**Kick-off: 8-bit home computer**

Families want a computer that works with the television they already own. Schools want the same machine for teaching BASIC. We'll build a one-piece keyboard computer with a separate mains adaptor, 100,000 a year. No mains voltage enters the case.

**Size.** At most 430 × 265 × 75 mm, and 2.2 kg without the adaptor.

**Typing.** 74 keys, including nine function and editing keys and four cursor keys. Letter keys sit at the usual 19 mm pitch. Every key travels 3 to 4 mm and makes contact before it bottoms. A letter key needs 0.4 to 0.7 N at contact. Children will hit keys with 20 N. Every key must also work when pressed near its end.

**Cartridges.** Two slots take MSX cartridges: 109 × 17 mm in section, with a 1.6 mm card 2 mm behind the middle and 2 × 25 contacts at 2.54 mm. Allow 50 N to push one home. A reversed cartridge must reach no contact. An empty slot must close by itself against dust.

**Supply.** 5 V within 5% at every chip, with the two cartridges drawing 300 mA together. The slots also need +12 V and −12 V, 100 mA each in total.

**Connections.** Aerial lead and 6-pin DIN to the television, 8-pin DIN to a tape recorder, 14-way ribbon plug to a printer, and two 9-pin joysticks. Plug bodies run up to 18 mm across for DIN and 33 × 16 mm for joysticks. Each must go fully home.

**Surroundings.** Indoors, 5 to 35 °C, often beside the television, whose picture it must not disturb.

**Cost.** US$90 from the factory, adaptor included.

Processes and suppliers are open. Please start with the layout, because keyboard, cartridges and electronics all compete for the same depth.

The designer's answer:

**Where the depth goes**

Three things want the same 265 mm: the keyboard, the cartridge slots and the circuit board. The board carries two 50-way sockets, the ports and all the logic, and I need it 316 × 160 mm. The keyboard's back plate ends at y 168 and the board at y 225. A board lying wholly behind the keyboard would get 57 mm of depth, or 85 mm with the case stretched to its limit. So the board runs under the keyboard. The keyboard slopes at 13°, which opens a wedge of room beneath it, and the case becomes a wedge too.

The keyboard could stand on the lower case, but two of its three rear posts would have to pass through the board. I hang it from the upper case instead, with the cartridge holder. The lower case carries board, ports and power. One 24-way flat cable joins the halves.

For the lower case I consider 1 mm steel, which is stiff and screens well. Over 384 × 237 mm it weighs 0.71 kg, against 0.23 kg for 2.4 mm ABS. My specification stands at 1.9 kg, so steel would bring it to about 2.4 kg, over the limit. Both halves are moulded ABS with 2.4 mm walls.

**A key that survives children**

A rubber dome sheet would be the simplest keyboard, but one moulding would then set force, travel and contact for every key. I separate these jobs. An acetal slider runs in an ABS guide 11.5 mm long, a coil spring lifts the cap, and a conductive silicone bell under the slider closes two pads after 3.0 mm. The slider's four feet stop on the circuit at 3.5 mm.

The main spring has 0.45 mm wire, 8 active coils and a mean diameter of 8.35 mm. Its rate is 81,000 × 0.45⁴ / (8 × 8.35³ × 8) = 0.09 N/mm. It is fitted 3 mm short of its free length, which gives 0.27 N at rest and 0.54 N at contact. I estimate that the rubber adds 0.2 to 0.4 N over the last half millimetre.

A 20 N blow goes through the feet into the circuit and the plate behind it. That plate spans 131 mm between its front and rear screws. If a strip 100 mm wide shares the load, 1 mm steel sees 20 × 131 / 4 / 16.7 = 39 MPa and bends about 0.5 mm. ABS is some ninety times softer and would need about 4.5 mm for the same stiffness, so the plate is galvanised steel.

The key circuit is 0.8 mm FR4 with gold pads. Printed polyester film would be cheaper, but the two lamps and the cable socket are soldered in, and the film wouldn't stand that.

Pressing a cap off-centre wedges its slider. With friction at 0.2, the guide takes back 2 × 0.2 × e / 11.5 of the finger's force. At the end of the space bar e is 56 mm and the result is 1.95, so it locks. The space bar therefore gets two more sliders and a cranked stainless wire that makes both ends go down together. Ten short wires do the same for Return, the four cursor keys and five wide keys. The function caps are too narrow for a wire, and in the Capitals key the lamp stands where a hook would go.

**Function keys in their windows**

Each function cap has its own window with about half a millimetre of room a side. If ordinary clearance holes placed the keyboard, that room could be used up. Six holes in the back plate are therefore close slots: three onto the frame and three onto the upper case, each leaving 0.1 mm a side. The two fits add up to 0.2 mm.

**Two slots that must shut themselves**

Loose covers get lost, so each slot has a lid that swings inward through 90° on pins behind the mouth. A torsion spring is to shut it against the case. The mouth is 110 × 18 mm, 0.5 mm a side round the cartridge, and ramped ribs in the holder lead it down. I set each socket 2 mm behind the slot's middle, where the card is. A reversed card comes down 4 mm off the contact slot and lands on the socket's top.

The push is carried by board screws in front of and behind each socket. At the worse slot they are 21 and 18 mm away, so 50 N gives 485 N·mm. Over a 40 mm strip of 1.6 mm laminate that is 28 MPa.

**Power without a special adaptor**

An adaptor with a separate line for the 12 V rails would save circuitry, but it would be made only for us. The cost aim decides for a stock 9 V, 2.5 A unit with a 5.5 × 2.1 mm plug. Two small converters on the board are to make the 12 V rails. Like the chips and the input diode, they aren't in the model yet. I estimate 1.4 A at full load.

A linear regulator makes the 5 V. The machine takes about 0.7 A, so 300 mA of cartridges would use the whole 1 A of the cheap fixed kind. Loaded, warm and at its lower limit of 4.75 V, less an estimated 0.11 V in the tracks, that kind leaves 4.64 V at the farthest chips; the limit is 4.75 V. I fit an adjustable 1.5 A one instead. A trimmer on the board sets it to 5.05 V there, once it is plugged in. With 3% allowed for load, warmth and the plug, the farthest chips get at least 5.05 − 0.15 − 0.11 = 4.79 V, and the nearest at most 5.05 + 0.15 = 5.20 V.

After the input diode the regulator drops about 3.6 V, so it sheds 3.6 W at 1 A. It sits on a black anodised aluminium plate with 0.0142 m² of surface; at 10 W/m²K that is 25 K above the air inside. The regulator's tab carries the 5 V, so the plate stands on plastic bosses, clear of all other metal. Air enters through 15 floor slots and leaves through 26 slots in the left wall.

**Making it**

At 100,000 a year, moulds and progressive dies pay. The port windows could be split at the seam to save slides. I keep them whole in the lower case, so that windows and board share one piece and the switch has a closed frame to snap into. That costs two slides. The upper case needs none, because its vents and port notches are open to the seam.

Caps, frame, holder and lids are moulded ABS. One slider mould serves all 76 places. Back plate and joystick bracket are stamped from galvanised steel, shield and heat plate from aluminium. The PET insulating film and the felt feet are die-cut. Springs and wires are coiled and bent.

I buy the sockets, modulator, regulator, trimmer, switch, lamps, flat cable and screws.

**Order of assembly**

Sliders and rubbers go into the upturned frame, then circuit, film, plate and 21 screws. Turned over, it takes wires, springs and caps; one full stroke seats each peg and clicks in its wire. Lids and holder go into the upper case, then the keyboard. The lower case takes switch, heat plate, board, bracket and shield. The regulator is then plugged in and trimmed. The 144 mm cable is threaded under the shield's bridge and plugged into the keyboard while the top stands on its right end. Six screws close the case, and the feet go on last.

**Check against the brief**

- Size: met, 384 × 237 × 65 mm against 430 × 265 × 75 mm.
- Mass: not shown. The 1.9 kg is a specification, against 2.2 kg; the parts, chips included, are to be added up and weighed.
- Keys: met, 74, with letters at 19 mm.
- Travel: met, 3.5 mm with contact at 3.0 mm on every key.
- Letter-key force: met, 0.54 N at contact against 0.4 to 0.7 N.
- 20 N blows: to be tested, above all between the plate's screws.
- Pressing near the end: to be tested. Function and Capitals keys have no wire, and I expect them to need nearly twice the force there.
- Cartridge fit and reversal: met at the mouth, 0.5 mm a side, and no contact when reversed, 4 mm off. Mouth and socket sit in different halves, so their alignment is still to be worked out.
- 50 N push: to be tested. The floor has no ribs under the slots. It will flex, by 3 mm at most before it rests on the desk. If that strains the board, ribs must be added.
- Self-closing slots: open. A lid's weight pulls it down with about 0.5 N·mm, and its spring's preload must be set above that. The lids stop dust, not liquid.
- Mains: met, only the adaptor's 9 V enters the case.
- 5 V within 5%: not yet certain with the trimmed regulator, 4.79 to 5.20 V at the chips against 4.75 to 5.25 V. The loss in the tracks is an estimate and only 0.04 V is spare, so it must be worked out from the layout.
- ±12 V rails: to be tested at 100 mA each, once the converters are chosen and placed.
- Plugs: doubtful for joysticks and DIN, whose windows of 34 × 17 mm and 19 mm leave 0.5 mm a side. The board can shift 0.4 mm in its screw holes, so a gauge must centre it as it is screwed down. Printer and aerial plugs are to be tested.
- 35 °C room: to be tested with the regulator at 1 A.
- Television picture: to be tested. Shield and bracket are there for it, but the back plate is not earthed; if it radiates, it needs an earth lead.
- Cost: not costed. The stock adaptor, the upper mould without slides and the single slider serve it; the gold-plated key circuit works against it.

Two more things need the first samples. A few function keys may still bind when every tolerance adds up, so each machine gets a key test, and the windows must grow if samples bind. The cable's loop must also roll rearward, clear of the cartridge holder, as the case closes.

design.py (build123d, millimetres) builds the pieces and their assembly, and ends with product, the parts list, where each made piece names the folder of its shop programs. Its other words: bodies: what moves as one, the first standing still; joins: how the copies of a body hold; joints: a tree, each at 0 in the pose drawn; flexible: thin and springy; stops: copies that meet at the end of a range; loops: pins that close a linkage; springs: their two ends; cables: drawn only; order: each copy with the way it comes from, and how far; show: about six seconds of the product at work; bends: pressed aside as the other moves; in_place: wound, tied or threaded where it sits; yearly: how many are made in a year; spec: the ratings, loads, sizes and flows of such a product. Part 1 of 2:

FILE: design.py
"""8-bit home computer: moulded wedge case, 74-key keyboard, two cartridge slots, main board."""
import math
from functools import cache

from build123d import *


# Case
WIDTH, FRONT_WIDTH, FRONT_Y, DEPTH, FRONT_BOW, REAR_BOW = 384, 375, 3, 239, 5.5, 2
CORNER_R, TOP_R, BOTTOM_R = 6, 3, 5
WALL, DRAFT = 2.4, 1
FLOOR_Z = 3
SEAM_Z, SEAM_TILT = 11.5, 3
LEAN_UP, LEAN_REAR, LEAN_DOWN = 4.5, 7, 20
DECK_R, CROWN_Y, CROWN_Z = 535, 227, 65
SHOULDER_FALL, SHOULDER_POWER, SHOULDER_LEAD, DECK_STEP = 4.5, 12, 1.8, 20  # the deck falls away to both sides, most at the rear corners
PANEL_RAISE, PANEL_HALF, REST_HALF, PANEL_REAR, PANEL_SHOULDER = 1.2, 178, 153.5, 159.5, 47.5
GROOVE_W, GROOVE_DEPTH = 1.6, 0.8
RAMP_AT, RAMP_SIZE, RAMP_ANGLE = (140, 123, 53), (56, 36), 25
LIP_IN, LIP_H, LIP_PLAY = 1.45, 1.5, 0.15
# Port bays: place of the wall's outer face, length, height
REAR_BAY = (Pos(0, 228.5), 336, 36)
JOY_Y, JOY_PITCH = 137, 41
RIGHT_BAY = (Pos(184.5, JOY_Y) * Rot(Z=-90), 82, 30)
BAYS = (REAR_BAY, RIGHT_BAY)
BAY_WALL, BAY_ROOF, TONGUE_XS = WALL + 0.3, 2, (-120, 20, 120)
JOY_WINDOW, DIN_WINDOW = (34, 17, 1), 19  # pass a DE-9 plug's hood of up to 33 x 16 and an 18 mm DIN plug
# A low band of vent slots in the left wall, along the seam, and an air inlet in the floor
VENT_Y, VENT_H = 158, 12
VENT_W, VENT_PITCH, VENT_COUNT = 2.2, 4, 26
AIR_AT, AIR_SLOT, AIR_PITCH, AIR_COUNT = (-153, 155), (24, 2), 5, 15
# Thread-forming screws, bosses and posts (x, y, top)
SCREW_D, LONG_SCREW, SHORT_SCREW = 2.9, 9.5, 8
PILOT, CLEAR, BOSS_D, POST_D, POST_TOP = 2.3, 3.4, 6, 10, 2.2
POSTS = [(-165, 19, 12.5), (0, 17, 12.5), (165, 19, 12.5), (-175, 217, 48), (-60, 217, 48), (175, 217, 48)]
FOOT_D, FEET = 14, [(x, y) for x in (-158, 158) for y in (32, 212)]

# Cartridge slots, for the 109 x 17 mm MSX cartridge
SLOT_L, SLOT_W, SLOT_Y, SLOT_XS, RECESS_Z = 110, 18, 185, (-18, 104), 57.5
SLOT_MID, SLOT_CHAMFER = sum(SLOT_XS) / 2, 1.5
CARD_OFFSET = 2  # the cartridge's card lies behind its middle, so that a reversed one misses the socket
GUIDE_RIB_XS, END_RIB_Y = (-40, 0, 40), SLOT_Y - 6.5
LID_L, LID_T, LID_REACH, LID_RISE, LID_PIN, LUG_X, LID_SWING = 112, 1.6, 24, 4, 3, 51, 90
HOLDER_TOP = RECESS_Z - WALL
HINGE_Y, HINGE_Z = SLOT_Y + 13.5, HOLDER_TOP - LID_RISE
POCKET_L, POCKET_W, POCKET_Y, HOLDER_WALL = 113, 27.6, SLOT_Y + 2.2, 2
HOLDER_BOTTOM, EAR_Z, EAR_T, LID_STOP_X = 21.5, 46, 3, 25
HOLDER_SCREWS = [(SLOT_XS[0] - 66, SLOT_Y), (SLOT_MID, SLOT_Y + 25), (SLOT_XS[1] + 66, SLOT_Y)]
COIL_WIRE, COIL_R, COIL_PITCH, COIL_TURNS, COIL_LEG = 0.4, 2.2, 0.5, 6.25, 9

# Keyboard. Its own frame: x from the left of the keys, y from their front, z from the top of the key circuit
KEY_X, KEY_Y, KEY_Z, SLOPE = -170.5, 40, 16, 13
KEYBOARD = Location((KEY_X, KEY_Y, KEY_Z), (SLOPE, 0, 0))
PITCH, TRAVEL, CAP_GAP = 19, 3.5, 0.35
CAP_TOP, CAP_SKIRT, CAP_LEAN, CAP_SHIFT, DISH, OPENING_LEVEL = 23.5, 11.7, 2.6, 0.8, 0.6, 13.5
CAP_WALL, CAP_ROOF = 1.2, CAP_TOP - 2
FRAME_UNDER, FRAME_TOP, GUIDE_D, RIB_T = 6.2, 7.8, 7.6, 1.2
CAP_ROOM = TRAVEL + 0.3  # under a cap, so that its slider lands on the circuit first
GUIDE_TOP = CAP_ROOF - CAP_ROOM
STEM_D, STEM_FLATS, STEM_PLAY, STEM_BORE = 5.4, 4, 0.25, 2
FLANGE_L, FLANGE_W, FLANGE_T, SLIDER_FOOT = 11, 8, 1, 1.2
GATE_RECESS, GATE_RECESS_W = 0.5, 4  # in the flange's end, for the gate's stub
PEG_L, PEG_W, PEG_H, CRUSH_R, GRIP = 3, 2, 4, 0.25, 0.08  # a cap's peg holds in its slider by four crush ribs
RUBBER_D, RUBBER_WALL, RUBBER_RISE, RUBBER_GRIP, CONTACT_TRAVEL = 7.2, 0.5, 0.6, 0.3, 3
SPRING_D = 8.8
FUNCTION_TOP, FUNCTION_EDGE, FUNCTION_CORNER = 22.7, 1.5, 1.7  # low, rounded bars, flush with the panel when pressed
FUNCTION_SKIRT, FUNCTION_WALL = 16, 1.1
FUNCTION_SHOULDER = FUNCTION_SKIRT - CAP_ROOM
# Springs: wire, active coils, free length, fitted length
KEY_SPRING = (0.45, 8, 16.7, CAP_ROOF - FRAME_TOP)
BAR_SPRING = (0.4, 10, 16, CAP_ROOF - FRAME_TOP)
FUNCTION_SPRING = (0.4, 5, 11.2, FUNCTION_SKIRT - FRAME_TOP)
# Rows from the front: indent, then legend and width in pitches
ROWS = [(2, "CAPS:1.5 CODE:1.25 SPACE:6.25 CODE GRAPH:1.5 SELECT"),
        (0, "SHIFT:2.25 Z X C V B N M , . / SHIFT:1.75 ACCENT"),
        (0, "CTRL:1.75 A S D F G H J K L ; ' `"),
        (0, "TAB:1.5 Q W E R T Y U I O P [ ]"),
        (0, "ESC 1 2 3 4 5 6 7 8 9 0 - = \\ BS")]
FIELD_W = 15 * PITCH
RETURN_AT = (272, 3 * PITCH)
FUNCTION_Y, FUNCTION_L, FUNCTION_W, FUNCTION_PITCH = 108.5, 27, 7.5, 29.5
FUNCTION_WINDOW, WINDOW_LEVEL = (FUNCTION_L + 0.2, FUNCTION_W + 0.9, FUNCTION_CORNER), 18.5
FUNCTION_GROUPS = [(19, "F1 F2 F3 F4 F5"), (178.5, "HOME INS DEL"), (273, "STOP")]
PAD_X, PAD_Y, PAD_SIZE, PAD_INNER, PAD_SINK, PAD_STEM = 312.5, 46, 54, 22, 1.5, 17.5
POWER_LAMP, POWER_LENS, POWER_LAMP_H = (308, 108), (7, 2.5), 19.3
CAPS_LAMP_X = -9
# Levelling wires and the space bar's guides
WIRE_D, WIRE_ARM, WIRE_END, WIRE_BEND, WIRE_Y, WIRE_DROP = 1.2, 8, 6, 1.5, 5.5, 4.5
BAR_SPAN, SHORT_SPAN, BAR_GUIDE = 100, 23, 36
CLIP_T, CLIP_JAW, CLIP_BORE, CLIP_MOUTH, CLIP_SLIT = 1.6, 1.9, 1.35, 0.9, 6.5
# Caps that would jam in their guide if pressed at an end: span of the wire, and its angle in the cap
LEVELLED = {"Space bar": (BAR_SPAN, 0), "Return cap": (SHORT_SPAN, 90), **{kind: (SHORT_SPAN, 0) for kind in ("Cap 28", "Cap 33", "Cap 43", "Cursor cap")}}
HOOK_IN, HOOK_Y, HOOK_WINDOW = 4.5, -1.5, (2.8, 3.6)
WIRE_Z = FRAME_TOP + WIRE_D / 2 + 0.05 + WIRE_DROP
SADDLE_Z = WIRE_Z - TRAVEL - WIRE_D / 2 - 0.05
WIRE_TILT = math.degrees(math.asin(WIRE_DROP / WIRE_ARM))
WIRE_SWING = WIRE_TILT - math.degrees(math.asin((WIRE_DROP - TRAVEL) / WIRE_ARM))
# Frame, key circuit, film and back plate
FRAME_L, FRAME_W, FRAME_MID = 344, 121, (169, 57.5)
CIRCUIT_T, FILM_T, PLATE_T, BEND_R = 0.8, 0.2, 1, 1
PLATE_SCREWS = [(5 + 55 * i, PITCH * j) for j in (1, 3, 5) for i in range(7)]
TAIL_AT, TAIL_W, TAIL_T, TAIL_SOCKET_H, TAIL_DEPTH = (306, 87), 31.25, 0.3, 6, 4
PLATE_HOLE, LAMP_HOLE, TAIL_WINDOW = 2.7, 6, (TAIL_W + 7, 8, 1)
MOUNT_XS, MOUNT_FLANGE, MOUNT_LIP = (-160, 0, 158), 11, 6
# Close slots in the back plate centre the function caps in their windows: three in each rear row of screws, the middle one across the row
PLATE_SLOT, MOUNT_SLOT, SLOT_TURNS = 2.2, 3.1, (0, 90, 0)
LOCATING_SCREWS = PLATE_SCREWS[-7::3]
PLAIN_SCREWS = [at for at in PLATE_SCREWS if at not in LOCATING_SCREWS]

# Main board, shield, bracket and heat plate
BOARD_Z, BOARD_T, BOARD_HOLE = 11, 1.6, 3.7
BOARD_TOP = BOARD_Z + BOARD_T
BOARD_LEFT, BOARD_RIGHT, BOARD_FRONT, BOARD_REAR = -141, 175, 65, 225
SHIELD_T, SHIELD_H, SHIELD_L, SHIELD_X, SHIELD_FRONT, SHIELD_REAR, SHIELD_TAB = 0.3, 8, 284, 18, 77, 160, 9
SHIELD_GAP, SHIELD_WINDOW = 3, (TAIL_W + 9, 8, 2)
# The flat cable's socket lies far forward, and a bridge in the shield leads the cable rearward from it into one loop
TAIL_Y, BRIDGE_Y, BRIDGE_L, BRIDGE_W, BRIDGE_H = 84, 94, 40, 6, 2
LOOP_Y, LOOP_RISE, LOOP_DROP, LOOP_RADII = 165, 18.5, 6.5, (2, 7, 7, 4)  # the loop's tip, and its bends from the main board on
SHIELD_SCREWS = [(x, SHIELD_FRONT - 6) for x in (-110, 18, 146)] + [(x, SHIELD_REAR + 6) for x in SLOT_XS]
BRACKET_T, BRACKET_L, BRACKET_ARCH, BRACKET_FOOT, BRACKET_GAP = 0.6, 72, (19, 11.2), 8, 3
BRACKET_SCREW = (BOARD_RIGHT - 6, JOY_Y)
BOARD_SCREWS = [(-135, 160), (-74, 203), (SLOT_MID, SLOT_Y), (-20, 203), (118, 205), (166, SLOT_Y), (169, 80)]
HEAT_T, HEAT_L, HEAT_Y, HEAT_X, HEAT_W, HEAT_H = 1.5, 124, 143, -180, 32, 27
REGULATOR_AT, REGULATOR_TAB, HEAT_SCREWS = (-171, 175), 1.3, [(-164, 92), (-164, 198)]
SWITCH_X, SWITCH_Z, SWITCH_WINDOW, ROCK = -155, 22.5, (19.2, 13), 24
SWITCH_TABS, SWITCH_PADS = (-4, 4), [(-137, 194), (-137, 199)]  # its two leads are soldered into the board
ADAPTOR_VOLTS, ADAPTOR_MA, INLET_H, INLET_WINDOW, INLET_HOLE, PIN_HOLE = 9, 2500, 6.5, 11.5, 1.6, 0.9
PORT_H, RF_X, TRIM_X, DSUB_H = 10, -10, 12, 6.3
DSUB_LOCK, DSUB_ROWS = 9.12, 2.84  # right-angle DE-9: the board locks lie behind the flange, midway between the rows at 7.70 and 10.54
MODULATOR_PIN_Y, MODULATOR_STRIP = -23, (22, 4, 1.5)

SEAM = Plane.XY.offset(SEAM_Z).rotated((SEAM_TILT, 0, 0))
LOW = (Align.CENTER, Align.CENTER, Align.MIN)
HIGH = (Align.CENTER, Align.CENTER, Align.MAX)
BEHIND = (Align.CENTER, Align.MAX, Align.MIN)


def key_list():
    """Legend, kind of cap and place of each key."""
    keys = []
    for row, (x, text) in enumerate(ROWS):
        for legend, _, units in (word.partition(":") for word in text.split()):
            wide = float(units or 1)
            kind = {"CAPS": "Capitals cap", "SPACE": "Space bar"}.get(legend, f"Cap {wide * PITCH:.0f}")
            keys.append((legend, kind, Pos((x + wide / 2) * PITCH, (row + 0.5) * PITCH)))
            x += wide
    keys.append(("RETURN", "Return cap", Pos(*RETURN_AT)))
    for x, text in FUNCTION_GROUPS:
        keys += [(legend, "Function cap", Pos(x + i * FUNCTION_PITCH, FUNCTION_Y)) for i, legend in enumerate(text.split())]
    for i, legend in enumerate(("UP", "LEFT", "DOWN", "RIGHT")):
        keys.append((legend, "Cursor cap", Pos(PAD_X, PAD_Y) * Rot(Z=90 * i) * Pos(0, PAD_STEM)))
    return keys


def places(*kinds):
    return [at for _, kind, at in KEYS if kind in kinds]


def on_keyboard(x, y, z):
    return (KEYBOARD * Pos(x, y, z)).position


def grid(nx, ny, dx, dy, y=0):
    """Places in rows and columns, such as a socket's solder pins, column by column."""
    return [((i - (nx - 1) / 2) * dx, y + (j - (ny - 1) / 2) * dy) for i in range(nx) for j in range(ny)]


KEYS = key_list()
KEY_PLACES = [at for _, _, at in KEYS]
MAIN_PLACES = [at for _, kind, at in KEYS if kind != "Function cap"]
BAR_AT = places("Space bar")[0]
BAR_GUIDES = [BAR_AT * Pos(side * BAR_GUIDE, 0) for side in (-1, 1)]
WIRES = [(at * Rot(Z=LEVELLED[kind][1]), LEVELLED[kind][0]) for _, kind, at in KEYS if kind in LEVELLED]
HOOKS = [at * Pos(side * (span / 2 - HOOK_IN), 0) for at, span in WIRES for side in (-1, 1)]
CAPS_LAMP = tuple((places("Capitals cap")[0] * Pos(CAPS_LAMP_X, 0)).position)[:2]
PLATE_TOP = -CIRCUIT_T - FILM_T
PLATE_FRONT, PLATE_REAR = (on_keyboard(FRAME_MID[0], FRAME_MID[1] + side * (FRAME_W / 2 + 1), PLATE_TOP - PLATE_T / 2) for side in (-1, 1))
MOUNTS = [(x, edge.Y + side * MOUNT_FLANGE / 2, edge.Z + PLATE_T / 2) for side, edge in ((-1, PLATE_FRONT), (1, PLATE_REAR)) for x in MOUNT_XS]
FRONT_MOUNTS, REAR_MOUNTS = MOUNTS[:len(MOUNT_XS)], MOUNTS[len(MOUNT_XS):]
TAIL_TOP = on_keyboard(*TAIL_AT, -CIRCUIT_T - TAIL_SOCKET_H + TAIL_DEPTH)
LAMP_PINS = grid(2, 1, 2.54, 0)
TAIL_PINS = [((i - 11.5) * 1.25, 1.25 if i % 2 else -1.25) for i in range(24)]
DSUB_PINS = grid(5, 1, -2.77, 0, -DSUB_LOCK - DSUB_ROWS / 2) + grid(4, 1, -2.77, 0, -DSUB_LOCK + DSUB_ROWS / 2)  # pin 1 is at the top left, seen from the plug
# Sockets on the main board: place (the mouth looks along +y) and solder pins
SOCKETS = {"Printer socket": (Pos(142, BOARD_REAR), grid(7, 1, 2.16, 0, -12.3) + grid(7, 1, 2.16, 0, -8)),
           "Tape socket": (Pos(100, BOARD_REAR), grid(4, 2, 5, 2.5, -13)),
           "Ground terminal": (Pos(-8, BOARD_REAR), grid(2, 1, 5, 0, -10)),
           "Video socket": (Pos(-35, BOARD_REAR), grid(3, 2, 5, 2.5, -13)),
           "Modulator": (Pos(-100, BOARD_REAR), grid(4, 1, 5, 0, MODULATOR_PIN_Y)),
           "Adaptor inlet": (Pos(-131, BOARD_REAR), [(0, -13.7), (0, -7.7), (-4.7, -10.7)]),  # pins as on the PJ-102 jack
           "Regulator plug": (Pos(-136, REGULATOR_AT[1]) * Rot(Z=90), grid(3, 1, 2.5, 0)),
           "Voltage trimmer": (Pos(-126, 185), grid(3, 1, 2.5, 0)),
           "Keyboard socket": (Pos(TAIL_TOP.X, TAIL_Y), TAIL_PINS),
           **{f"Joystick socket-{i + 1}": (Pos(BOARD_RIGHT, JOY_Y + (i - 0.5) * JOY_PITCH) * Rot(Z=-90), DSUB_PINS) for i in range(2)},
           **{f"Cartridge socket-{i + 1}": (Pos(x, SLOT_Y + CARD_OFFSET), grid(25, 2, -2.54, -5.08)) for i, x in enumerate(SLOT_XS)}}
# Board locks and can lugs, soldered in, take the plugs' forces off the pins: hole and places
LUGS = {"Joystick socket": (3.2, grid(2, 1, 25, 0, -DSUB_LOCK)), "Printer socket": (3.2, grid(2, 1, 36, 0, -8)), "Modulator": (2.3, grid(2, 2, 36, 20, -13.5)),
        **{name: (2.3, grid(2, 1, pitch, 0, -3.5)) for name, pitch in (("Tape socket", 10), ("Video socket", 10), ("Ground terminal", 5))}}
LUG_HOLES = [(LUGS[kind][0], at * Pos(*lug)) for name, (at, _) in SOCKETS.items() if (kind := name.split("-")[0]) in LUGS for lug in LUGS[kind][1]]


def pin_hole(name):
    return INLET_HOLE if name == "Adaptor inlet" else PIN_HOLE


def socket_at(name):
    return Pos(Z=BOARD_TOP) * SOCKETS[name][0]


# ---- Case

def seam_z(y):
    return SEAM_Z + y * math.tan(math.radians(SEAM_TILT))


def plan(inset):
    """The case's outline at the seam."""
    with BuildSketch() as s:
        with BuildLine():
            front = ThreePointArc((-FRONT_WIDTH / 2, FRONT_Y + FRONT_BOW), (0, FRONT_Y), (FRONT_WIDTH / 2, FRONT_Y + FRONT_BOW))
            rear = ThreePointArc((-WIDTH / 2, DEPTH - REAR_BOW), (0, DEPTH), (WIDTH / 2, DEPTH - REAR_BOW))
            Line(front @ 0, rear @ 0)
            Line(front @ 1, rear @ 1)
        make_face()
        if inset:
            offset(amount=-inset, kind=Kind.INTERSECTION)
    return s.sketch


def deck_z(x, y, inset):
    """Height of the deck: an arc from front to rear, whose centre sinks and moves forward toward the sides."""
    fall = SHOULDER_FALL * (2 * x / WIDTH) ** SHOULDER_POWER
    return CROWN_Z - fall - DECK_R + math.sqrt((DECK_R - inset) ** 2 - (CROWN_Y - SHOULDER_LEAD * fall - y) ** 2)


@cache
def deck(inset):
    """All that lies under the top of the case."""
    reach, ys = WIDTH // 2 + 8, (-10, DEPTH / 2, DEPTH + 10)
    with BuildPart() as p:
        for x in range(-reach, reach + 1, DECK_STEP):
            with BuildSketch(Plane.YZ.offset(x)):
                with BuildLine():
                    arc = ThreePointArc(*[(y, deck_z(x, y, inset)) for y in ys])
                    Polyline(arc @ 1, (ys[2], 0), (ys[0], 0), arc @ 0)
                make_face()
        loft()
    return p.part


@cache
def hood(inset):
    """The plain body above the seam, inset from the outside."""
    with BuildPart() as p:
        with BuildSketch(SEAM):
            add(plan(inset))
        extrude(amount=CROWN_Z)
        for which, lean in ((slice(3), LEAN_UP), (slice(3, 4), LEAN_REAR)):
            walls = p.faces().filter_by(lambda f: abs(f.normal_at().Z) < 0.5).sort_by(Axis.Y)
            draft(walls[which], SEAM, lean)
        fillet(p.edges().filter_by(lambda e: abs(e.tangent_at(0.5).Z) > 0.5), CORNER_R - inset)
        add(deck(inset), mode=Mode.INTERSECT)
        fillet(max(p.faces(), key=lambda f: f.normal_at().Z).edges(), TOP_R - inset)
    return p.part


@cache
def tray(inset):
    """The plain body below the seam."""
    with BuildPart() as p:
        for depth in (0, 30):
            with BuildSketch(SEAM.offset(-depth)) as s:
                add(plan(inset + depth * math.tan(math.radians(LEAN_DOWN))))
                fillet(s.vertices(), CORNER_R - inset)
        loft(ruled=True)
        split(bisect_by=Plane.XY.offset(FLOOR_Z + inset))
        fillet(p.faces().sort_by(Axis.Z)[0].edges(), BOTTOM_R - inset)
    return p.part


def panel(inset):
    """Prism of the raised keyboard panel and palm rest."""
    right = [(REST_HALF, -20), (REST_HALF, PANEL_SHOULDER - 2), (PANEL_HALF, PANEL_SHOULDER + 2), (PANEL_HALF, PANEL_REAR)]
    with BuildPart() as p:
        with BuildSketch() as s:
            Polygon(*right, *[(-x, y) for x, y in right[::-1]], align=None)
            if inset:
                offset(amount=-inset, kind=Kind.INTERSECTION)
            fillet(s.vertices(), 4)
        extrude(amount=CROWN_Z + 5)
    return p.part


@cache
def upper_body(inset):
    """The upper case as a solid: deck, raised panel, ramp behind the cursor pad and cartridge recess."""
    with BuildPart() as p:
        add(hood(inset))
        if not inset:
            add(panel(-GROOVE_W) - deck(GROOVE_DEPTH), mode=Mode.SUBTRACT)
        add(hood(inset - PANEL_RAISE) & panel(inset))
        ramp = Plane(RAMP_AT).rotated((RAMP_ANGLE, 0, 0))
        for rise, flare in ((-inset, inset), (14, 14 + 2 * inset)):
            with BuildSketch(ramp.offset(rise)):
                RectangleRounded(RAMP_SIZE[0] + flare, RAMP_SIZE[1] + flare, 2 + flare / 4)
        loft(mode=Mode.SUBTRACT)
        length = SLOT_XS[1] - SLOT_XS[0] + SLOT_L + 2 * SLOT_CHAMFER
        for rise in (-inset, 10):
            ends, front, rear = (rise * lean + inset * math.hypot(1, lean) for lean in (0.8, 0.4, 1.45))
            with BuildSketch(Plane((SLOT_MID, SLOT_Y + (rear - front) / 2, RECESS_Z + rise))):
                RectangleRounded(length + 2 * ends, SLOT_W + 2 * SLOT_CHAMFER + front + rear, 2 + ends / 2)
        loft(mode=Mode.SUBTRACT)
    return p.part


@cache
def bay_notches():
    """Where the upper case's skirt leaves the bays open."""
    with BuildPart() as p:
        for at, length, top in BAYS:
            with BuildSketch(Plane(at * Plane.XZ.location)) as s:
                Trapezoid(length + 10, top - 1.5, 83, align=(Align.CENTER, Align.MIN))
                fillet(s.vertices().group_by(Axis.Y)[-1], 3)
            extrude(amount=-40)
    return p.part


def vent_slots():
    """They rise from the seam, flush in the left wall, so that the mould's core forms them."""
    with BuildPart() as p:
        for _, y in grid(1, VENT_COUNT, 0, VENT_PITCH, VENT_Y):
            with BuildSketch(Plane((-WIDTH / 2, y, seam_z(y) - 1))):
                Rectangle(16, VENT_W)
        extrude(amount=VENT_H + 1, taper=DRAFT)
    return p.part

def make_upper_case():
    bosses = POSTS + MOUNTS + [(x, y, EAR_Z) for x, y in HOLDER_SCREWS]
    grips = [LONG_SCREW - clamped for group, clamped in ((POSTS, POST_TOP), (MOUNTS, PLATE_T), (HOLDER_SCREWS, EAR_T)) for _ in group]
    flat = lambda x, y, z=OPENING_LEVEL: tuple(on_keyboard(x, y, z))[:2]
    with BuildPart() as tongues:  # they back the top of the rear bay's wall
        at, length, top = REAR_BAY
        with BuildSketch(Plane(at).offset(top - 2.5)), Locations(*[(x, 2) for x in TONGUE_XS]):
            Rectangle(RIB_T, 20)
        extrude(amount=30, taper=-DRAFT / 2)
        add(bay(at, length, top + BAY_ROOF + 0.3, BAY_WALL + 0.3), mode=Mode.SUBTRACT)
    with BuildPart() as room:
        add(upper_body(WALL))
        add(tongues.part, mode=Mode.SUBTRACT)
        # A rib stiffens the strip in front of the function keys, and reaches down to the key frame
        x, y = flat(FIELD_W / 2 + 2, FUNCTION_Y, FUNCTION_SKIRT)
        y -= SPRING_D / 2 + 0.8
        frame_z = KEY_Z + (FRAME_TOP + (y - KEY_Y) * math.sin(math.radians(SLOPE))) / math.cos(math.radians(SLOPE))
        with BuildSketch(Plane((x, y - RIB_T / 2, frame_z + 0.2))):
            Rectangle(FIELD_W + 4, RIB_T)
        extrude(amount=12, taper=-DRAFT, mode=Mode.SUBTRACT)
        with BuildSketch(SEAM) as rebate:
            add(plan(LIP_IN - LIP_PLAY))
            fillet(rebate.vertices(), CORNER_R - LIP_IN)
        extrude(amount=LIP_H + LIP_PLAY, dir=(0, 0, 1))
        with Locations(*bosses):
            Cone(BOSS_D / 2, BOSS_D / 2 + 0.4, 24, align=LOW, mode=Mode.SUBTRACT)
        # Pegs keep the lids' pins in their notches
        with Locations(*[(x + side * (POCKET_L + HOLDER_WALL + 0.4) / 2, HINGE_Y, HINGE_Z + LID_PIN / 2 + 0.2) for x in SLOT_XS for side in (-1, 1)]):
            Cone(1.2, 1.4, 12, align=LOW, mode=Mode.SUBTRACT)
    with BuildPart() as p:
        add(upper_body(0))
        add(room.part, mode=Mode.SUBTRACT)
        add([bay_notches(), vent_slots()], mode=Mode.SUBTRACT)
        for (x, y, z), grip in zip(bosses, grips):
            depth = max(grip + 0.7, deck_z(x, y, WALL) - z)
            with Locations((x, y, z)):
                Cone(PILOT / 2 + 0.03, PILOT / 2 + 0.03 - depth / 100, depth, align=LOW, mode=Mode.SUBTRACT)
        pad_right, pad_rear, rear = PAD_X + PAD_SIZE / 2, PAD_Y + PAD_SIZE / 2 + 0.5, 5 * PITCH - 1.5
        field = [(0, PITCH), (2 * PITCH, PITCH), (2 * PITCH, 0), (14.5 * PITCH, 0), (14.5 * PITCH, PITCH),
                 (pad_right, PITCH), (pad_right, pad_rear), (FIELD_W, pad_rear), (FIELD_W, rear), (0, rear)]
        with BuildSketch(Plane.XY.offset(SEAM_Z)):
            Polygon(*[flat(*corner) for corner in field], align=None)
            offset(amount=0.8)
            with Locations(*[flat(at.position.X, FUNCTION_Y, WINDOW_LEVEL) for at in places("Function cap")]):
                RectangleRounded(*FUNCTION_WINDOW)
            with Locations(flat(*POWER_LAMP, POWER_LAMP_H - 1.8)):
                RectangleRounded(POWER_LENS[0] + 0.8, POWER_LENS[1] + 1.2, 0.5)
            with Locations(*[(x, SLOT_Y) for x in SLOT_XS]):
                RectangleRounded(SLOT_L, SLOT_W, 1)
        extrude(amount=CROWN_Z, mode=Mode.SUBTRACT)
        # The recess's slopes run on into the slots' mouths
        with BuildSketch(Plane.XY.offset(RECESS_Z)), Locations(*[(x, SLOT_Y) for x in SLOT_XS]):
            RectangleRounded(SLOT_L + 2 * SLOT_CHAMFER, SLOT_W + 2 * SLOT_CHAMFER, 1 + SLOT_CHAMFER)
        extrude(amount=-SLOT_CHAMFER - 0.3, taper=45, mode=Mode.SUBTRACT)
    return p.part


def bay(at, length, top, wall=0):
    """The room in front of a bay's wall or, with a wall, that room and the wall round it."""
    with BuildPart() as p:
        with BuildSketch(Plane(at)):
            Polygon((-length / 2, 0), (length / 2, 0), (length / 2 + 10, 40), (-length / 2 - 10, 40), align=None)
            if wall:
                offset(amount=wall, kind=Kind.INTERSECTION)
        extrude(amount=top + 1, taper=DRAFT if wall else 0)
        split(bisect_by=Plane(at * Pos(Z=top) * Rot(X=DRAFT)), keep=Keep.BOTTOM)
    return p.part


def bay_windows(which):
    """Port windows; each is as large as the plug that goes in."""
    at = which[0]
    x_of = lambda name: (at.inverse() * SOCKETS[name][0]).position.X
    port_z = BOARD_TOP + PORT_H
    with BuildPart() as p:
        with BuildSketch(Plane(at * Plane.XZ.location)):
            if which is REAR_BAY:
                for x, d in ((x_of("Tape socket"), DIN_WINDOW), (x_of("Video socket"), DIN_WINDOW), (x_of("Ground terminal"), 11),
                             (x_of("Modulator") + RF_X, 13), (x_of("Modulator") + TRIM_X, 7)):
                    with Locations((x, port_z)):
                        Circle(d / 2)
                with Locations((x_of("Adaptor inlet"), BOARD_TOP + INLET_H)):
                    Circle(INLET_WINDOW / 2)
                with Locations((x_of("Printer socket"), port_z - 2)):
                    RectangleRounded(45, 16, 2)
                with Locations((SWITCH_X, SWITCH_Z)):
                    Rectangle(*SWITCH_WINDOW)
            else:
                with Locations(*[(x_of(f"Joystick socket-{i}"), BOARD_TOP + DSUB_H) for i in (1, 2)]):
                    RectangleRounded(*JOY_WINDOW)
        extrude(amount=WALL + 0.5)
    return p.part


def make_lower_case():
    floor = FLOOR_Z + WALL
    bosses = SHIELD_SCREWS + BOARD_SCREWS + [BRACKET_SCREW] + HEAT_SCREWS
    with BuildPart() as p:
        add(tray(0))
        add((tray(-PANEL_RAISE) & panel(0)).split(Plane.XY.offset(FLOOR_Z)))
        add(tray(WALL), mode=Mode.SUBTRACT)
        with BuildSketch(SEAM):
            for inset, mode in ((LIP_IN, Mode.ADD), (WALL, Mode.SUBTRACT)):
                rim = plan(inset)
                add(rim.face().fillet_2d(CORNER_R - inset, rim.vertices()), mode=mode)
        extrude(amount=LIP_H, dir=(0, 0, 1))
        # Each bay has a wall, two cheeks and a roof, which close on the inside of the upper case
        lip_level = extrude(SEAM * plan(WALL - 0.5), LIP_H, dir=(0, 0, 1), mode=Mode.PRIVATE)
        for at, length, top in BAYS:
            wall = bay(at, length, top + BAY_ROOF, BAY_WALL)
            for limit in (tray(WALL / 2), lip_level, hood(WALL + LIP_PLAY)):
                add(wall & limit)
            add(wall & at * Pos(Z=floor) * Box(2 * length, 10, top, align=BEHIND, mode=Mode.PRIVATE))
            add(bay(at, length, top), mode=Mode.SUBTRACT)
        for which in BAYS:
            add(bay_windows(which), mode=Mode.SUBTRACT)
        for x, y, top in POSTS:
            lean = (top - FLOOR_Z) * math.tan(math.radians(DRAFT))
            with Locations((x, y, FLOOR_Z)):
                with Locations((0, 0, WALL / 2)):
                    Cone(POST_D / 2 + lean, POST_D / 2, top - FLOOR_Z - WALL / 2, align=LOW)
                Cone(3.2 + lean, 3.2, top - FLOOR_Z - POST_TOP, align=LOW, mode=Mode.SUBTRACT)
                Cylinder(CLEAR / 2, top, align=LOW, mode=Mode.SUBTRACT)
        with Locations(*[(x, y, BOARD_Z) for x, y in bosses]):
            Cone(BOSS_D / 2 + 0.1, BOSS_D / 2, BOARD_Z - floor, align=HIGH)
            Cylinder(PILOT / 2, BOARD_Z - FLOOR_Z - 1, align=HIGH, mode=Mode.SUBTRACT)
        # Air inlet beside the heat plate
        with BuildSketch(Plane.XY.offset(FLOOR_Z)):
            with Locations(AIR_AT), GridLocations(0, AIR_PITCH, 1, AIR_COUNT):
                SlotOverall(*AIR_SLOT)
        extrude(amount=WALL, mode=Mode.SUBTRACT)
    return p.part


def make_foot():
    with BuildPart() as p:
        Cylinder(FOOT_D / 2, FLOOR_Z, align=LOW)
    return p.part


# ---- Cartridge slots

def guide_rib(gap, top, ramp):
    """It stands out from a pocket's wall by gap, to y = 0, and ramps back into the wall above top."""
    with BuildPart() as p:
        for z, back in ((HOLDER_BOTTOM, 0), (top, 0.2), (top + ramp, gap + 0.1)):
            with BuildSketch(Plane((0, -back, z))):
                Rectangle(1.9 - (z - HOLDER_BOTTOM) / 50, gap + 0.6 - back, align=(Align.CENTER, Align.MAX))
        loft(ruled=True)
    return p.part


def make_holder():
    with BuildPart() as p:
        with BuildSketch(Plane.XY.offset(EAR_Z)) as boxes:
            with Locations(*[(x, POCKET_Y) for x in SLOT_XS]):
                RectangleRounded(POCKET_L + 2 * HOLDER_WALL + 0.2, POCKET_W + 2 * HOLDER_WALL + 0.2, 2.5)
        extrude(amount=HOLDER_TOP - EAR_Z, taper=DRAFT)
        extrude(boxes.sketch, amount=HOLDER_BOTTOM - EAR_Z, taper=DRAFT / 2)
        with BuildSketch(Plane.XY.offset(EAR_Z)):
            SlotCenterPoint((SLOT_MID, SLOT_Y), HOLDER_SCREWS[2], 10)
            SlotCenterPoint((SLOT_MID, POCKET_Y + 6), HOLDER_SCREWS[1], 10)
            with Locations(*HOLDER_SCREWS):
                Circle(CLEAR / 2, mode=Mode.SUBTRACT)
        extrude(amount=-EAR_T)
        floor = HOLDER_BOTTOM + HOLDER_WALL
        with BuildSketch(Plane.XY.offset(HOLDER_TOP)):
            with Locations(*[(x, POCKET_Y) for x in SLOT_XS]):
                RectangleRounded(POCKET_L, POCKET_W, 0.6)
        extrude(amount=floor - HOLDER_TOP, taper=DRAFT / 2, mode=Mode.SUBTRACT)
        # The floor's window funnels the cartridge onto its socket
        with BuildSketch(Plane.XY.offset(floor)):
            with Locations(*[(x, SLOT_Y) for x in SLOT_XS]):
                RectangleRounded(SLOT_L + 1.4, SLOT_W + 1.4, 1.5)
        extrude(amount=-HOLDER_WALL, taper=20, mode=Mode.SUBTRACT)
        # Ramped ribs, clear of the lid's swing, lead it there from the front and the ends
        for x in SLOT_XS:
            with Locations(*[(x + across, SLOT_Y - SLOT_W / 2) for across in GUIDE_RIB_XS]):
                add(guide_rib(SLOT_Y - POCKET_Y + (POCKET_W - SLOT_W) / 2, 38.5, 7.5))
            with Locations(*[Pos(x + side * SLOT_L / 2, END_RIB_Y) * Rot(Z=side * 90) for side in (-1, 1)]):
                add(guide_rib((POCKET_L - SLOT_L) / 2, 28, 5))
        # Ribs stop the open lids
        stop_y, back_y = HINGE_Y - LID_RISE + LID_T, POCKET_Y + POCKET_W / 2 + 0.5
        with BuildSketch(Plane.XY.offset(floor)):
            with Locations(*[(x + side * LID_STOP_X, stop_y) for x in SLOT_XS for side in (-1, 1)]):
                Rectangle(1.4, back_y - stop_y, align=(Align.CENTER, Align.MIN))
        extrude(amount=HINGE_Z - LID_REACH + 1.5 - floor)
        with BuildSketch(Plane.YZ.offset(SLOT_MID)):
            with Locations((HINGE_Y, HINGE_Z)):
                Circle(LID_PIN / 2 + 0.1)
                Polygon((-1.6, 0), (1.6, 0), (1.8, 5), (-1.8, 5), align=None)
        extrude(amount=WIDTH, both=True, mode=Mode.SUBTRACT)
    return p.part


def make_lid():
    """The hinge is the x axis."""
    with BuildPart() as p:
        with Locations((0, -2, LID_RISE - LID_T)):
            Box(LID_L, LID_REACH - 2, LID_T, align=BEHIND)
        with BuildSketch(Plane.YZ.offset(LUG_X)):
            Circle(2)
            Polygon((-10, LID_RISE - LID_T), (-10, 0), (2, 0), (1, LID_RISE - LID_T), (-2, LID_RISE - 0.5), align=None)
        extrude(amount=-2)
        with BuildSketch(Plane.YZ.offset(LUG_X)):
            Circle(LID_PIN / 2)
        extrude(amount=POCKET_L / 2 + HOLDER_WALL + 1 - LUG_X)
        mirror(about=Plane.YZ)
    return p.part


def make_lid_spring():
    """Torsion spring about x: the outer leg down the holder's wall, the inner one under the lid, beside its lug."""
    with BuildPart() as p:
        run = COIL_PITCH * COIL_TURNS
        with BuildSketch(Plane.YZ.offset(-COIL_WIRE / 2)):
            Circle(COIL_R + COIL_WIRE / 2)
            Circle(COIL_R - COIL_WIRE / 2, mode=Mode.SUBTRACT)
        extrude(amount=run + COIL_WIRE)
        for start, leg in (((0, COIL_R, 0), (0, 0, -1)), ((run, 0, COIL_R), (0, -1, 0))):
            with BuildSketch(Plane(start, z_dir=leg)):
                Circle(COIL_WIRE / 2 - 0.01)
            extrude(amount=COIL_LEG)
    return p.part


# ---- Keyboard

def stem_section(play=0):
    with BuildSketch() as s:
        Circle((STEM_D + play) / 2)
        Rectangle(2 * STEM_D, STEM_FLATS + play, mode=Mode.INTERSECT)
    return s.sketch


def guide_bore():
    with BuildPart() as p:
        with BuildSketch(Plane.XY.offset(FRAME_UNDER)):
            add(stem_section(STEM_PLAY))
        extrude(amount=GUIDE_TOP - FRAME_UNDER, taper=DRAFT / 2)
    return p.part


def make_key_frame():
    guides = KEY_PLACES + BAR_GUIDES
    with BuildPart() as room:
        with BuildSketch():
            with Locations(FRAME_MID):
                RectangleRounded(FRAME_L - 3.2, FRAME_W - 3.2, 1.4)
        extrude(amount=FRAME_UNDER, taper=DRAFT)
        # Two ribs beside each slider keep its flange from turning
        with BuildSketch(Plane.XY.offset(FRAME_UNDER)):
            with Locations(*guides), GridLocations(0, FLANGE_W + STEM_PLAY + RIB_T, 1, 2):
                Rectangle(FLANGE_L + 1, RIB_T)
        extrude(amount=-FRAME_UNDER, taper=DRAFT / 2, mode=Mode.SUBTRACT)
        with Locations(*PLATE_SCREWS):
            Cone(2.1, 2.2, FRAME_UNDER, align=LOW, mode=Mode.SUBTRACT)
    with BuildPart() as p:
        with BuildSketch():
            with Locations(FRAME_MID):
                RectangleRounded(FRAME_L, FRAME_W, 3)
        extrude(amount=FRAME_TOP, taper=DRAFT)
        add(room.part, mode=Mode.SUBTRACT)
        with Locations(*PLATE_SCREWS):
            Cylinder(0.8, FRAME_UNDER, align=LOW, mode=Mode.SUBTRACT)
        with Locations(*[at * Pos(Z=FRAME_TOP) for at in guides]):
            Cone(GUIDE_D / 2, GUIDE_D / 2 - 0.1, GUIDE_TOP - FRAME_TOP, align=LOW)
        # Only the two ends of a function key's guide go on up into its narrow cap
        with BuildSketch(Plane.XY.offset(FUNCTION_SHOULDER)):
            with Locations(*places("Function cap")), GridLocations(0, STEM_FLATS - 0.2 + GUIDE_D, 1, 2):
                Rectangle(GUIDE_D, GUIDE_D)
        extrude(amount=GUIDE_TOP - FUNCTION_SHOULDER, taper=-DRAFT, mode=Mode.SUBTRACT)
        with Locations(*guides):
            add(guide_bore(), mode=Mode.SUBTRACT)
        with BuildSketch(Plane.XY.offset(FRAME_UNDER)):
            with Locations(*HOOKS), Locations((0, HOOK_Y)):
                Rectangle(*HOOK_WINDOW)
            with Locations(CAPS_LAMP):
                Circle(2.2)
            with Locations(POWER_LAMP):
                Rectangle(POWER_LENS[0] + 0.6, POWER_LENS[1] + 0.6)
        extrude(amount=FRAME_TOP - FRAME_UNDER, mode=Mode.SUBTRACT)
        # The wires' ends slide under hooks, each over a window for its core. The long run waits in saddles, which push it into the cap's clips
        with BuildPart(mode=Mode.PRIVATE) as hook:
            with BuildSketch(Plane.YZ):
                with Locations((0, FRAME_TOP)):
                    Polygon((-4.5, 0), (-3.3, 0), (-3.3, 1.35), (0, 1.35), (0, 2.4), (-4.5, 2.4), align=None)
                saddle = [(1.7, FRAME_TOP), (1.6, SADDLE_Z + 0.8), (0.8, SADDLE_Z + 0.8), (0.4, SADDLE_Z)]
                with Locations((WIRE_Y, 0)):
                    Polygon(*saddle, *[(-y, z) for y, z in saddle[::-1]], align=None)
            extrude(amount=1.1, both=True)
        with Locations(*HOOKS):
            add(hook.part)
    return p.part


def make_slider():
    """Its feet are the key's lower stop, and back it while the cap is pressed on."""
    with BuildPart() as p:
        with BuildSketch(Plane.XY.offset(FRAME_UNDER)):
            RectangleRounded(FLANGE_L, FLANGE_W, 0.5)
            with Locations((-FLANGE_L / 2, 0)):
                Rectangle(2 * GATE_RECESS, GATE_RECESS_W, mode=Mode.SUBTRACT)
        extrude(amount=-FLANGE_T)
        with BuildSketch(Plane.XY.offset(TRAVEL)), GridLocations(FLANGE_L - SLIDER_FOOT, FLANGE_W - SLIDER_FOOT, 2, 2):
            RectangleRounded(SLIDER_FOOT, SLIDER_FOOT, 0.5)
        extrude(amount=FRAME_UNDER - TRAVEL)
        with BuildSketch(Plane.XY.offset(FRAME_UNDER)):
            add(stem_section())
        extrude(amount=CAP_ROOF - FRAME_UNDER, taper=DRAFT / 2)
        with BuildSketch(Plane.XY.offset(CAP_ROOF)):
            RectangleRounded(PEG_L, PEG_W, 0.3)
        extrude(amount=-PEG_H - 0.3, mode=Mode.SUBTRACT)
        chamfer(p.faces().sort_by(Axis.Z)[-1].inner_wires()[0].edges(), 0.2)
        with Locations((0, 0, FRAME_UNDER - FLANGE_T)):
            Cone(STEM_BORE / 2, STEM_BORE / 2 - 0.1, 10, align=LOW, mode=Mode.SUBTRACT)
    return p.part


def make_rubber():
    """A shallow conductive bell: its rim joins two pads, and it flattens for the overtravel."""
    top, rim, stem, crown = FRAME_UNDER - FLANGE_T, RUBBER_D / 2, (STEM_BORE + RUBBER_GRIP) / 2, CONTACT_TRAVEL + RUBBER_RISE
    with BuildPart() as p:
        with BuildSketch(Plane.XZ):
            Polygon((0, crown), (1.4, crown), (rim - 0.3, CONTACT_TRAVEL), (rim, CONTACT_TRAVEL), (rim, CONTACT_TRAVEL + RUBBER_WALL - 0.1),
                    (1.5, crown + RUBBER_WALL), (1.5, top), (stem, top), (stem, top + 2.7), (stem - 0.3, top + 3), (0, top + 3), align=None)
        revolve()
    return p.part


def make_spring(wire, coils, free, fitted):
    with BuildPart() as p:
        Cylinder(SPRING_D / 2, fitted, align=LOW)
        Cylinder(SPRING_D / 2 - wire, fitted, align=LOW, mode=Mode.SUBTRACT)
    return p.part


def make_key_spring():
    return make_spring(*KEY_SPRING)


def make_bar_spring():
    return make_spring(*BAR_SPRING)


def make_function_spring():
    return make_spring(*FUNCTION_SPRING)


def cell(length, width=PITCH):
    return [(-length / 2, -width / 2), (length / 2, -width / 2), (length / 2, width / 2), (-length / 2, width / 2)]


def cap_body(outline, inset, top, skirt=CAP_SKIRT, lean=CAP_LEAN, shift=CAP_SHIFT, corner=1.2):
    """The tapered body of a cap, from its skirt up to top."""
    with BuildPart() as p:
        for z in (skirt, top):
            rise = (z - skirt) / (CAP_TOP - skirt)
            with BuildSketch(Plane((0, shift * rise, z))) as s:
                Polygon(*outline, align=None)
                offset(amount=-CAP_GAP - inset - lean * rise, kind=Kind.INTERSECTION)
                fillet(s.vertices(), max(corner - inset, 0.5))
        loft()
    return p.part


def pad_hollow(inset):
    """A cursor cap's quarter of the sunken square in the middle of the pad."""
    edge, floor = PAD_INNER / 2 - PAD_STEM + inset, CAP_TOP - PAD_SINK - inset
    with BuildPart() as p:
        with BuildSketch(Plane.YZ):
            Polygon((-PAD_STEM, floor), (edge - 0.5, floor), (edge + 0.5, CAP_TOP + 1), (-PAD_STEM, CAP_TOP + 1), align=None)
        extrude(amount=PAD_SIZE, both=True)
    return p.part


def clip_places(kind):
    """The free face of each clip's springy jaw."""
    span, turn = LEVELLED.get(kind, (0, 0))
    return [Rot(Z=turn) * Pos(side * ((span - CLIP_T) / 2 - WIRE_BEND), WIRE_Y - CLIP_JAW) for side in (-1, 1) if span]

def make_cap(kind, outline, dish=DISH, stems=(0,), sunk=False, height=CAP_TOP, wall=CAP_WALL, edge=0.6, **form):
    """A hollow cap with a peg for each slider and, if it is levelled, two slit clips for the wire."""
    span, turn = LEVELLED.get(kind, (0, 0))
    with BuildPart() as room:
        add(cap_body(outline, wall, CAP_ROOF, **form))
        fillet(room.faces().sort_by(Axis.Z)[-1].edges(), 0.3)
        with BuildSketch(Plane.XY.offset(CAP_ROOF)), Locations(*[(x, 0) for x in stems]):
            RectangleRounded(PEG_L, PEG_W - 0.3, 0.3)
            with GridLocations(PEG_L / 2, PEG_W + GRIP - 2 * CRUSH_R, 2, 2):
                Circle(CRUSH_R)
        extrude(amount=-PEG_H, mode=Mode.SUBTRACT)
        if sunk:
            add(pad_hollow(CAP_WALL), mode=Mode.SUBTRACT)
        if span:
            with BuildSketch(Plane.XY.offset(CAP_ROOF)), Locations(*clip_places(kind)):
                Rectangle(CLIP_T, 6, align=(Align.CENTER, Align.MIN))
            extrude(amount=CAP_SKIRT - CAP_ROOF, taper=DRAFT, mode=Mode.SUBTRACT)
    with BuildPart() as p:
        add(cap_body(outline, 0, height, **form))
        if dish:
            top = p.faces().sort_by(Axis.Z)[-1].bounding_box()
            radius = (top.size.X / 2 + 0.5) ** 2 / (2 * dish)
            with Locations((top.center().X, 0, CAP_TOP - dish + radius)):
                Cylinder(radius, 4 * PITCH, rotation=(90, 0, 0), mode=Mode.SUBTRACT)
        fillet(p.faces().sort_by(Axis.Z)[-1].edges(), edge)
        if sunk:
            add(pad_hollow(0), mode=Mode.SUBTRACT)
        add(room.part, mode=Mode.SUBTRACT)
        if span:
            jaw = [(0.75, CAP_SKIRT - WIRE_Z), (CLIP_MOUTH / 2, -0.6), (CLIP_MOUTH / 2 - 0.05, CLIP_SLIT)]
            with BuildSketch(Plane.YZ.rotated((0, 0, turn))):
                with Locations((WIRE_Y, WIRE_Z)):
                    Circle(CLIP_BORE / 2)
                    Polygon(*jaw, *[(-y, z) for y, z in jaw[::-1]], align=None)
            extrude(amount=span / 2 - 1, both=True, mode=Mode.SUBTRACT)
    return p.part


BAR_CELL = cell(6.25 * PITCH)
FUNCTION_CELL, FUNCTION_FORM = cell(FUNCTION_L, FUNCTION_W), dict(skirt=FUNCTION_SKIRT, lean=0.25, shift=0, corner=FUNCTION_CORNER)
RETURN_CELL = [(x * PITCH - RETURN_AT[0], y * PITCH) for x, y in ((13.75, -1), (15, -1), (15, 1), (13.5, 1), (13.5, 0), (13.75, 0))]
CURSOR_CELL = [(0, -PAD_STEM), (PAD_SIZE / 2, PAD_SIZE / 2 - PAD_STEM), (-PAD_SIZE / 2, PAD_SIZE / 2 - PAD_STEM)]
CURSOR_FORM = dict(lean=1.4, shift=-0.7)


def make_main_cap(units):
    return make_cap(f"Cap {units * PITCH:.0f}", cell(units * PITCH))


def make_capitals_cap():
    with BuildPart() as p:
        add(make_cap("Capitals cap", cell(1.5 * PITCH)))
        with Locations((CAPS_LAMP_X, 0, CAP_ROOF)):
            Cylinder(1, CAP_TOP - CAP_ROOF, align=LOW, mode=Mode.SUBTRACT)  # window for the lamp
    return p.part


def make_return_cap():
    return make_cap("Return cap", RETURN_CELL)


def make_space_bar():
    return make_cap("Space bar", BAR_CELL, dish=0, stems=(-BAR_GUIDE, 0, BAR_GUIDE))


def make_function_cap():
    return make_cap("Function cap", FUNCTION_CELL, dish=0, height=FUNCTION_TOP, wall=FUNCTION_WALL, edge=FUNCTION_EDGE, **FUNCTION_FORM)


def make_cursor_cap():
    return make_cap("Cursor cap", CURSOR_CELL, dish=0, sunk=True, **CURSOR_FORM)


def make_wire(span):
    """Levelling wire: the long run is the x axis, the arms point to -y."""
    right = [(span / 2, 0), (span / 2, -WIRE_ARM), (span / 2 - WIRE_END, -WIRE_ARM)]
    with BuildPart() as p:
        with BuildLine() as path:
            FilletPolyline(*[(-x, y) for x, y in right[::-1]], *right, radius=WIRE_BEND)
        with BuildSketch(Plane((*right[-1], 0), z_dir=(1, 0, 0))):
            Circle(WIRE_D / 2)
        sweep(path=path.wire())
    return p.part


def make_bar_wire():
    return make_wire(BAR_SPAN)


def make_short_wire():
    return make_wire(SHORT_SPAN)


def make_key_circuit():
    with BuildPart() as p:
        with BuildSketch():
            with Locations(FRAME_MID):
                RectangleRounded(FRAME_L, FRAME_W, 3)
            with Locations(*PLATE_SCREWS):
                Circle(PLATE_HOLE / 2, mode=Mode.SUBTRACT)
            with Locations(CAPS_LAMP, POWER_LAMP), Locations(*LAMP_PINS):
                Circle(0.45, mode=Mode.SUBTRACT)
            with Locations(TAIL_AT), Locations(*[(-x, y) for x, y in TAIL_PINS]):
                Circle(0.45, mode=Mode.SUBTRACT)
        extrude(amount=CIRCUIT_T)
    return p.part


def plate_holes(screw, screws=PLATE_SCREWS):
    """Holes of film and back plate: screws, the lamps' leads and the cable's socket."""
    with BuildSketch() as s:
        with Locations(*screws):
            Circle(screw / 2)
        with Locations(CAPS_LAMP, POWER_LAMP):
            Circle(LAMP_HOLE / 2)
        with Locations(TAIL_AT):
            RectangleRounded(*TAIL_WINDOW)
    return s.sketch


def make_film():
    with BuildPart() as p:
        with BuildSketch():
            with Locations(FRAME_MID):
                RectangleRounded(FRAME_L, FRAME_W, 3)
            add(plate_holes(3), mode=Mode.SUBTRACT)
        extrude(amount=FILM_T)
    return p.part


# ---- Sheet metal: each piece is a section in y and z (its middle line), drawn out along x

PLATE_SECTION = [(PLATE_FRONT.Y - MOUNT_FLANGE, PLATE_FRONT.Z - MOUNT_LIP), (PLATE_FRONT.Y - MOUNT_FLANGE, PLATE_FRONT.Z), (PLATE_FRONT.Y, PLATE_FRONT.Z),
                 (PLATE_REAR.Y, PLATE_REAR.Z), (PLATE_REAR.Y + MOUNT_FLANGE, PLATE_REAR.Z), (PLATE_REAR.Y + MOUNT_FLANGE, PLATE_REAR.Z - MOUNT_LIP)]
SHIELD_SECTION = [(y, z + SHIELD_T / 2) for y, z in ((SHIELD_FRONT - 11, 0), (SHIELD_FRONT, 0), (SHIELD_FRONT, SHIELD_H),
                                                     (SHIELD_REAR, SHIELD_H), (SHIELD_REAR, 0), (SHIELD_REAR + 11, 0))]
BRACKET_SECTION = [(-10, BRACKET_T / 2), (BRACKET_T / 2, BRACKET_T / 2), (BRACKET_T / 2, 15)]
HEAT_SECTION = [(-HEAT_W, HEAT_T / 2), (0, HEAT_T / 2), (0, HEAT_H)]


def folded(section, thickness, length, radius=BEND_R):
    with BuildPart() as p:
        with BuildLine(Plane.YZ) as path:
            FilletPolyline(*section, radius=radius + thickness / 2)
        with BuildSketch(Plane((0, *section[0]), x_dir=(1, 0, 0), z_dir=(0, *(Vector(section[1]) - Vector(section[0])))[:3])):
            Rectangle(length, thickness)
        sweep(path=path.wire())
    return p.part


def make_back_plate():
    with BuildPart() as p:
        with Locations((PLATE_FRONT.X, 0)):
            add(folded(PLATE_SECTION, PLATE_T, FRAME_L))
        with BuildSketch(Plane(KEYBOARD)):
            add(plate_holes(PLATE_HOLE, PLAIN_SCREWS))
            with Locations(*[Pos(*at) * Rot(Z=turn) for at, turn in zip(LOCATING_SCREWS, SLOT_TURNS)]):
                SlotOverall(PLATE_HOLE, PLATE_SLOT)
        with BuildSketch(*[Plane(at).rotated((0, 0, turn)) for at, turn in zip(REAR_MOUNTS, SLOT_TURNS)]):
            SlotOverall(CLEAR, MOUNT_SLOT)
        extrude(amount=-3, mode=Mode.SUBTRACT)
        with Locations(*FRONT_MOUNTS):
            Cylinder(CLEAR / 2, 4, mode=Mode.SUBTRACT)
    return p.part


def shield_gaps():
    """From and to, along x, where the rear foot is cut away between its tabs so that tracks can pass."""
    edges = [SHIELD_X - SHIELD_L / 2] + [x + side * SHIELD_TAB / 2 for x, y in SHIELD_SCREWS if y > SHIELD_REAR for side in (-1, 1)] + [SHIELD_X + SHIELD_L / 2]
    return list(zip(edges[::2], edges[1::2]))


def make_shield():
    with BuildPart() as p:
        with Locations((SHIELD_X, 0)):
            add(folded(SHIELD_SECTION, SHIELD_T, SHIELD_L))
        for start, end in shield_gaps():
            with Locations((start, SHIELD_REAR - 1, 0)):
                Box(end - start, 14, SHIELD_GAP, align=Align.MIN, mode=Mode.SUBTRACT)
        with BuildSketch():
            with Locations(*SHIELD_SCREWS):
                Circle(CLEAR / 2)
            with Locations((TAIL_TOP.X, TAIL_Y)):
                RectangleRounded(*SHIELD_WINDOW)
        extrude(amount=2 * SHIELD_H, mode=Mode.SUBTRACT)
        # The flat cable runs under a lanced bridge
        for z, mode in ((SHIELD_H + SHIELD_T, Mode.ADD), (SHIELD_H, Mode.SUBTRACT)):
            with BuildSketch(Plane.XZ.offset(-BRIDGE_Y)), Locations((TAIL_TOP.X, z)):
                Trapezoid(BRIDGE_L, BRIDGE_H, 45, align=(Align.CENTER, Align.MIN))
            extrude(amount=BRIDGE_W / 2, both=True, mode=mode)
    return p.part


def make_bracket():
    """An earthed screen behind the two joystick windows, with an arch over each socket's shell."""
    with BuildPart() as p:
        add(folded(BRACKET_SECTION, BRACKET_T, BRACKET_L))
        with BuildSketch(Plane.XZ):
            with GridLocations(JOY_PITCH, 0, 2, 1):
                RectangleRounded(BRACKET_ARCH[0], 2 * BRACKET_ARCH[1], 1)
            with GridLocations(BRACKET_L + BRACKET_FOOT, 0, 2, 1):
                Rectangle(BRACKET_L, 2 * BRACKET_GAP)
        extrude(amount=20, both=True, mode=Mode.SUBTRACT)
        with Locations((0, BRACKET_SCREW[0] - BOARD_RIGHT)):
            Cylinder(CLEAR / 2, 4, mode=Mode.SUBTRACT)
    return p.part


HEAT_AT = Pos(HEAT_X, HEAT_Y, BOARD_Z) * Rot(Z=90)
HEAT_HOLES = [(y - HEAT_Y, HEAT_X - x) for x, y in (REGULATOR_AT, *HEAT_SCREWS)]


def make_heat_plate():
    """Black, to shed the regulator's 2.5 W (3.6 W at most) and stay cool enough for the ABS bosses under its ends."""
    with BuildPart() as p:
        add(folded(HEAT_SECTION, HEAT_T, HEAT_L, HEAT_T))
        with Locations(*HEAT_HOLES):
            Cylinder(CLEAR / 2, 6, mode=Mode.SUBTRACT)
    return p.part


# ---- Main board and bought parts

def board_outline():
    x, notch = POSTS[4][0], BOARD_REAR - 17
    return [(BOARD_LEFT, BOARD_FRONT), (BOARD_RIGHT, BOARD_FRONT), (BOARD_RIGHT, notch), (BOARD_RIGHT - 8, notch), (BOARD_RIGHT - 8, BOARD_REAR),
            (x + 8, BOARD_REAR), (x + 8, notch), (x - 8, notch), (x - 8, BOARD_REAR), (BOARD_LEFT, BOARD_REAR)]
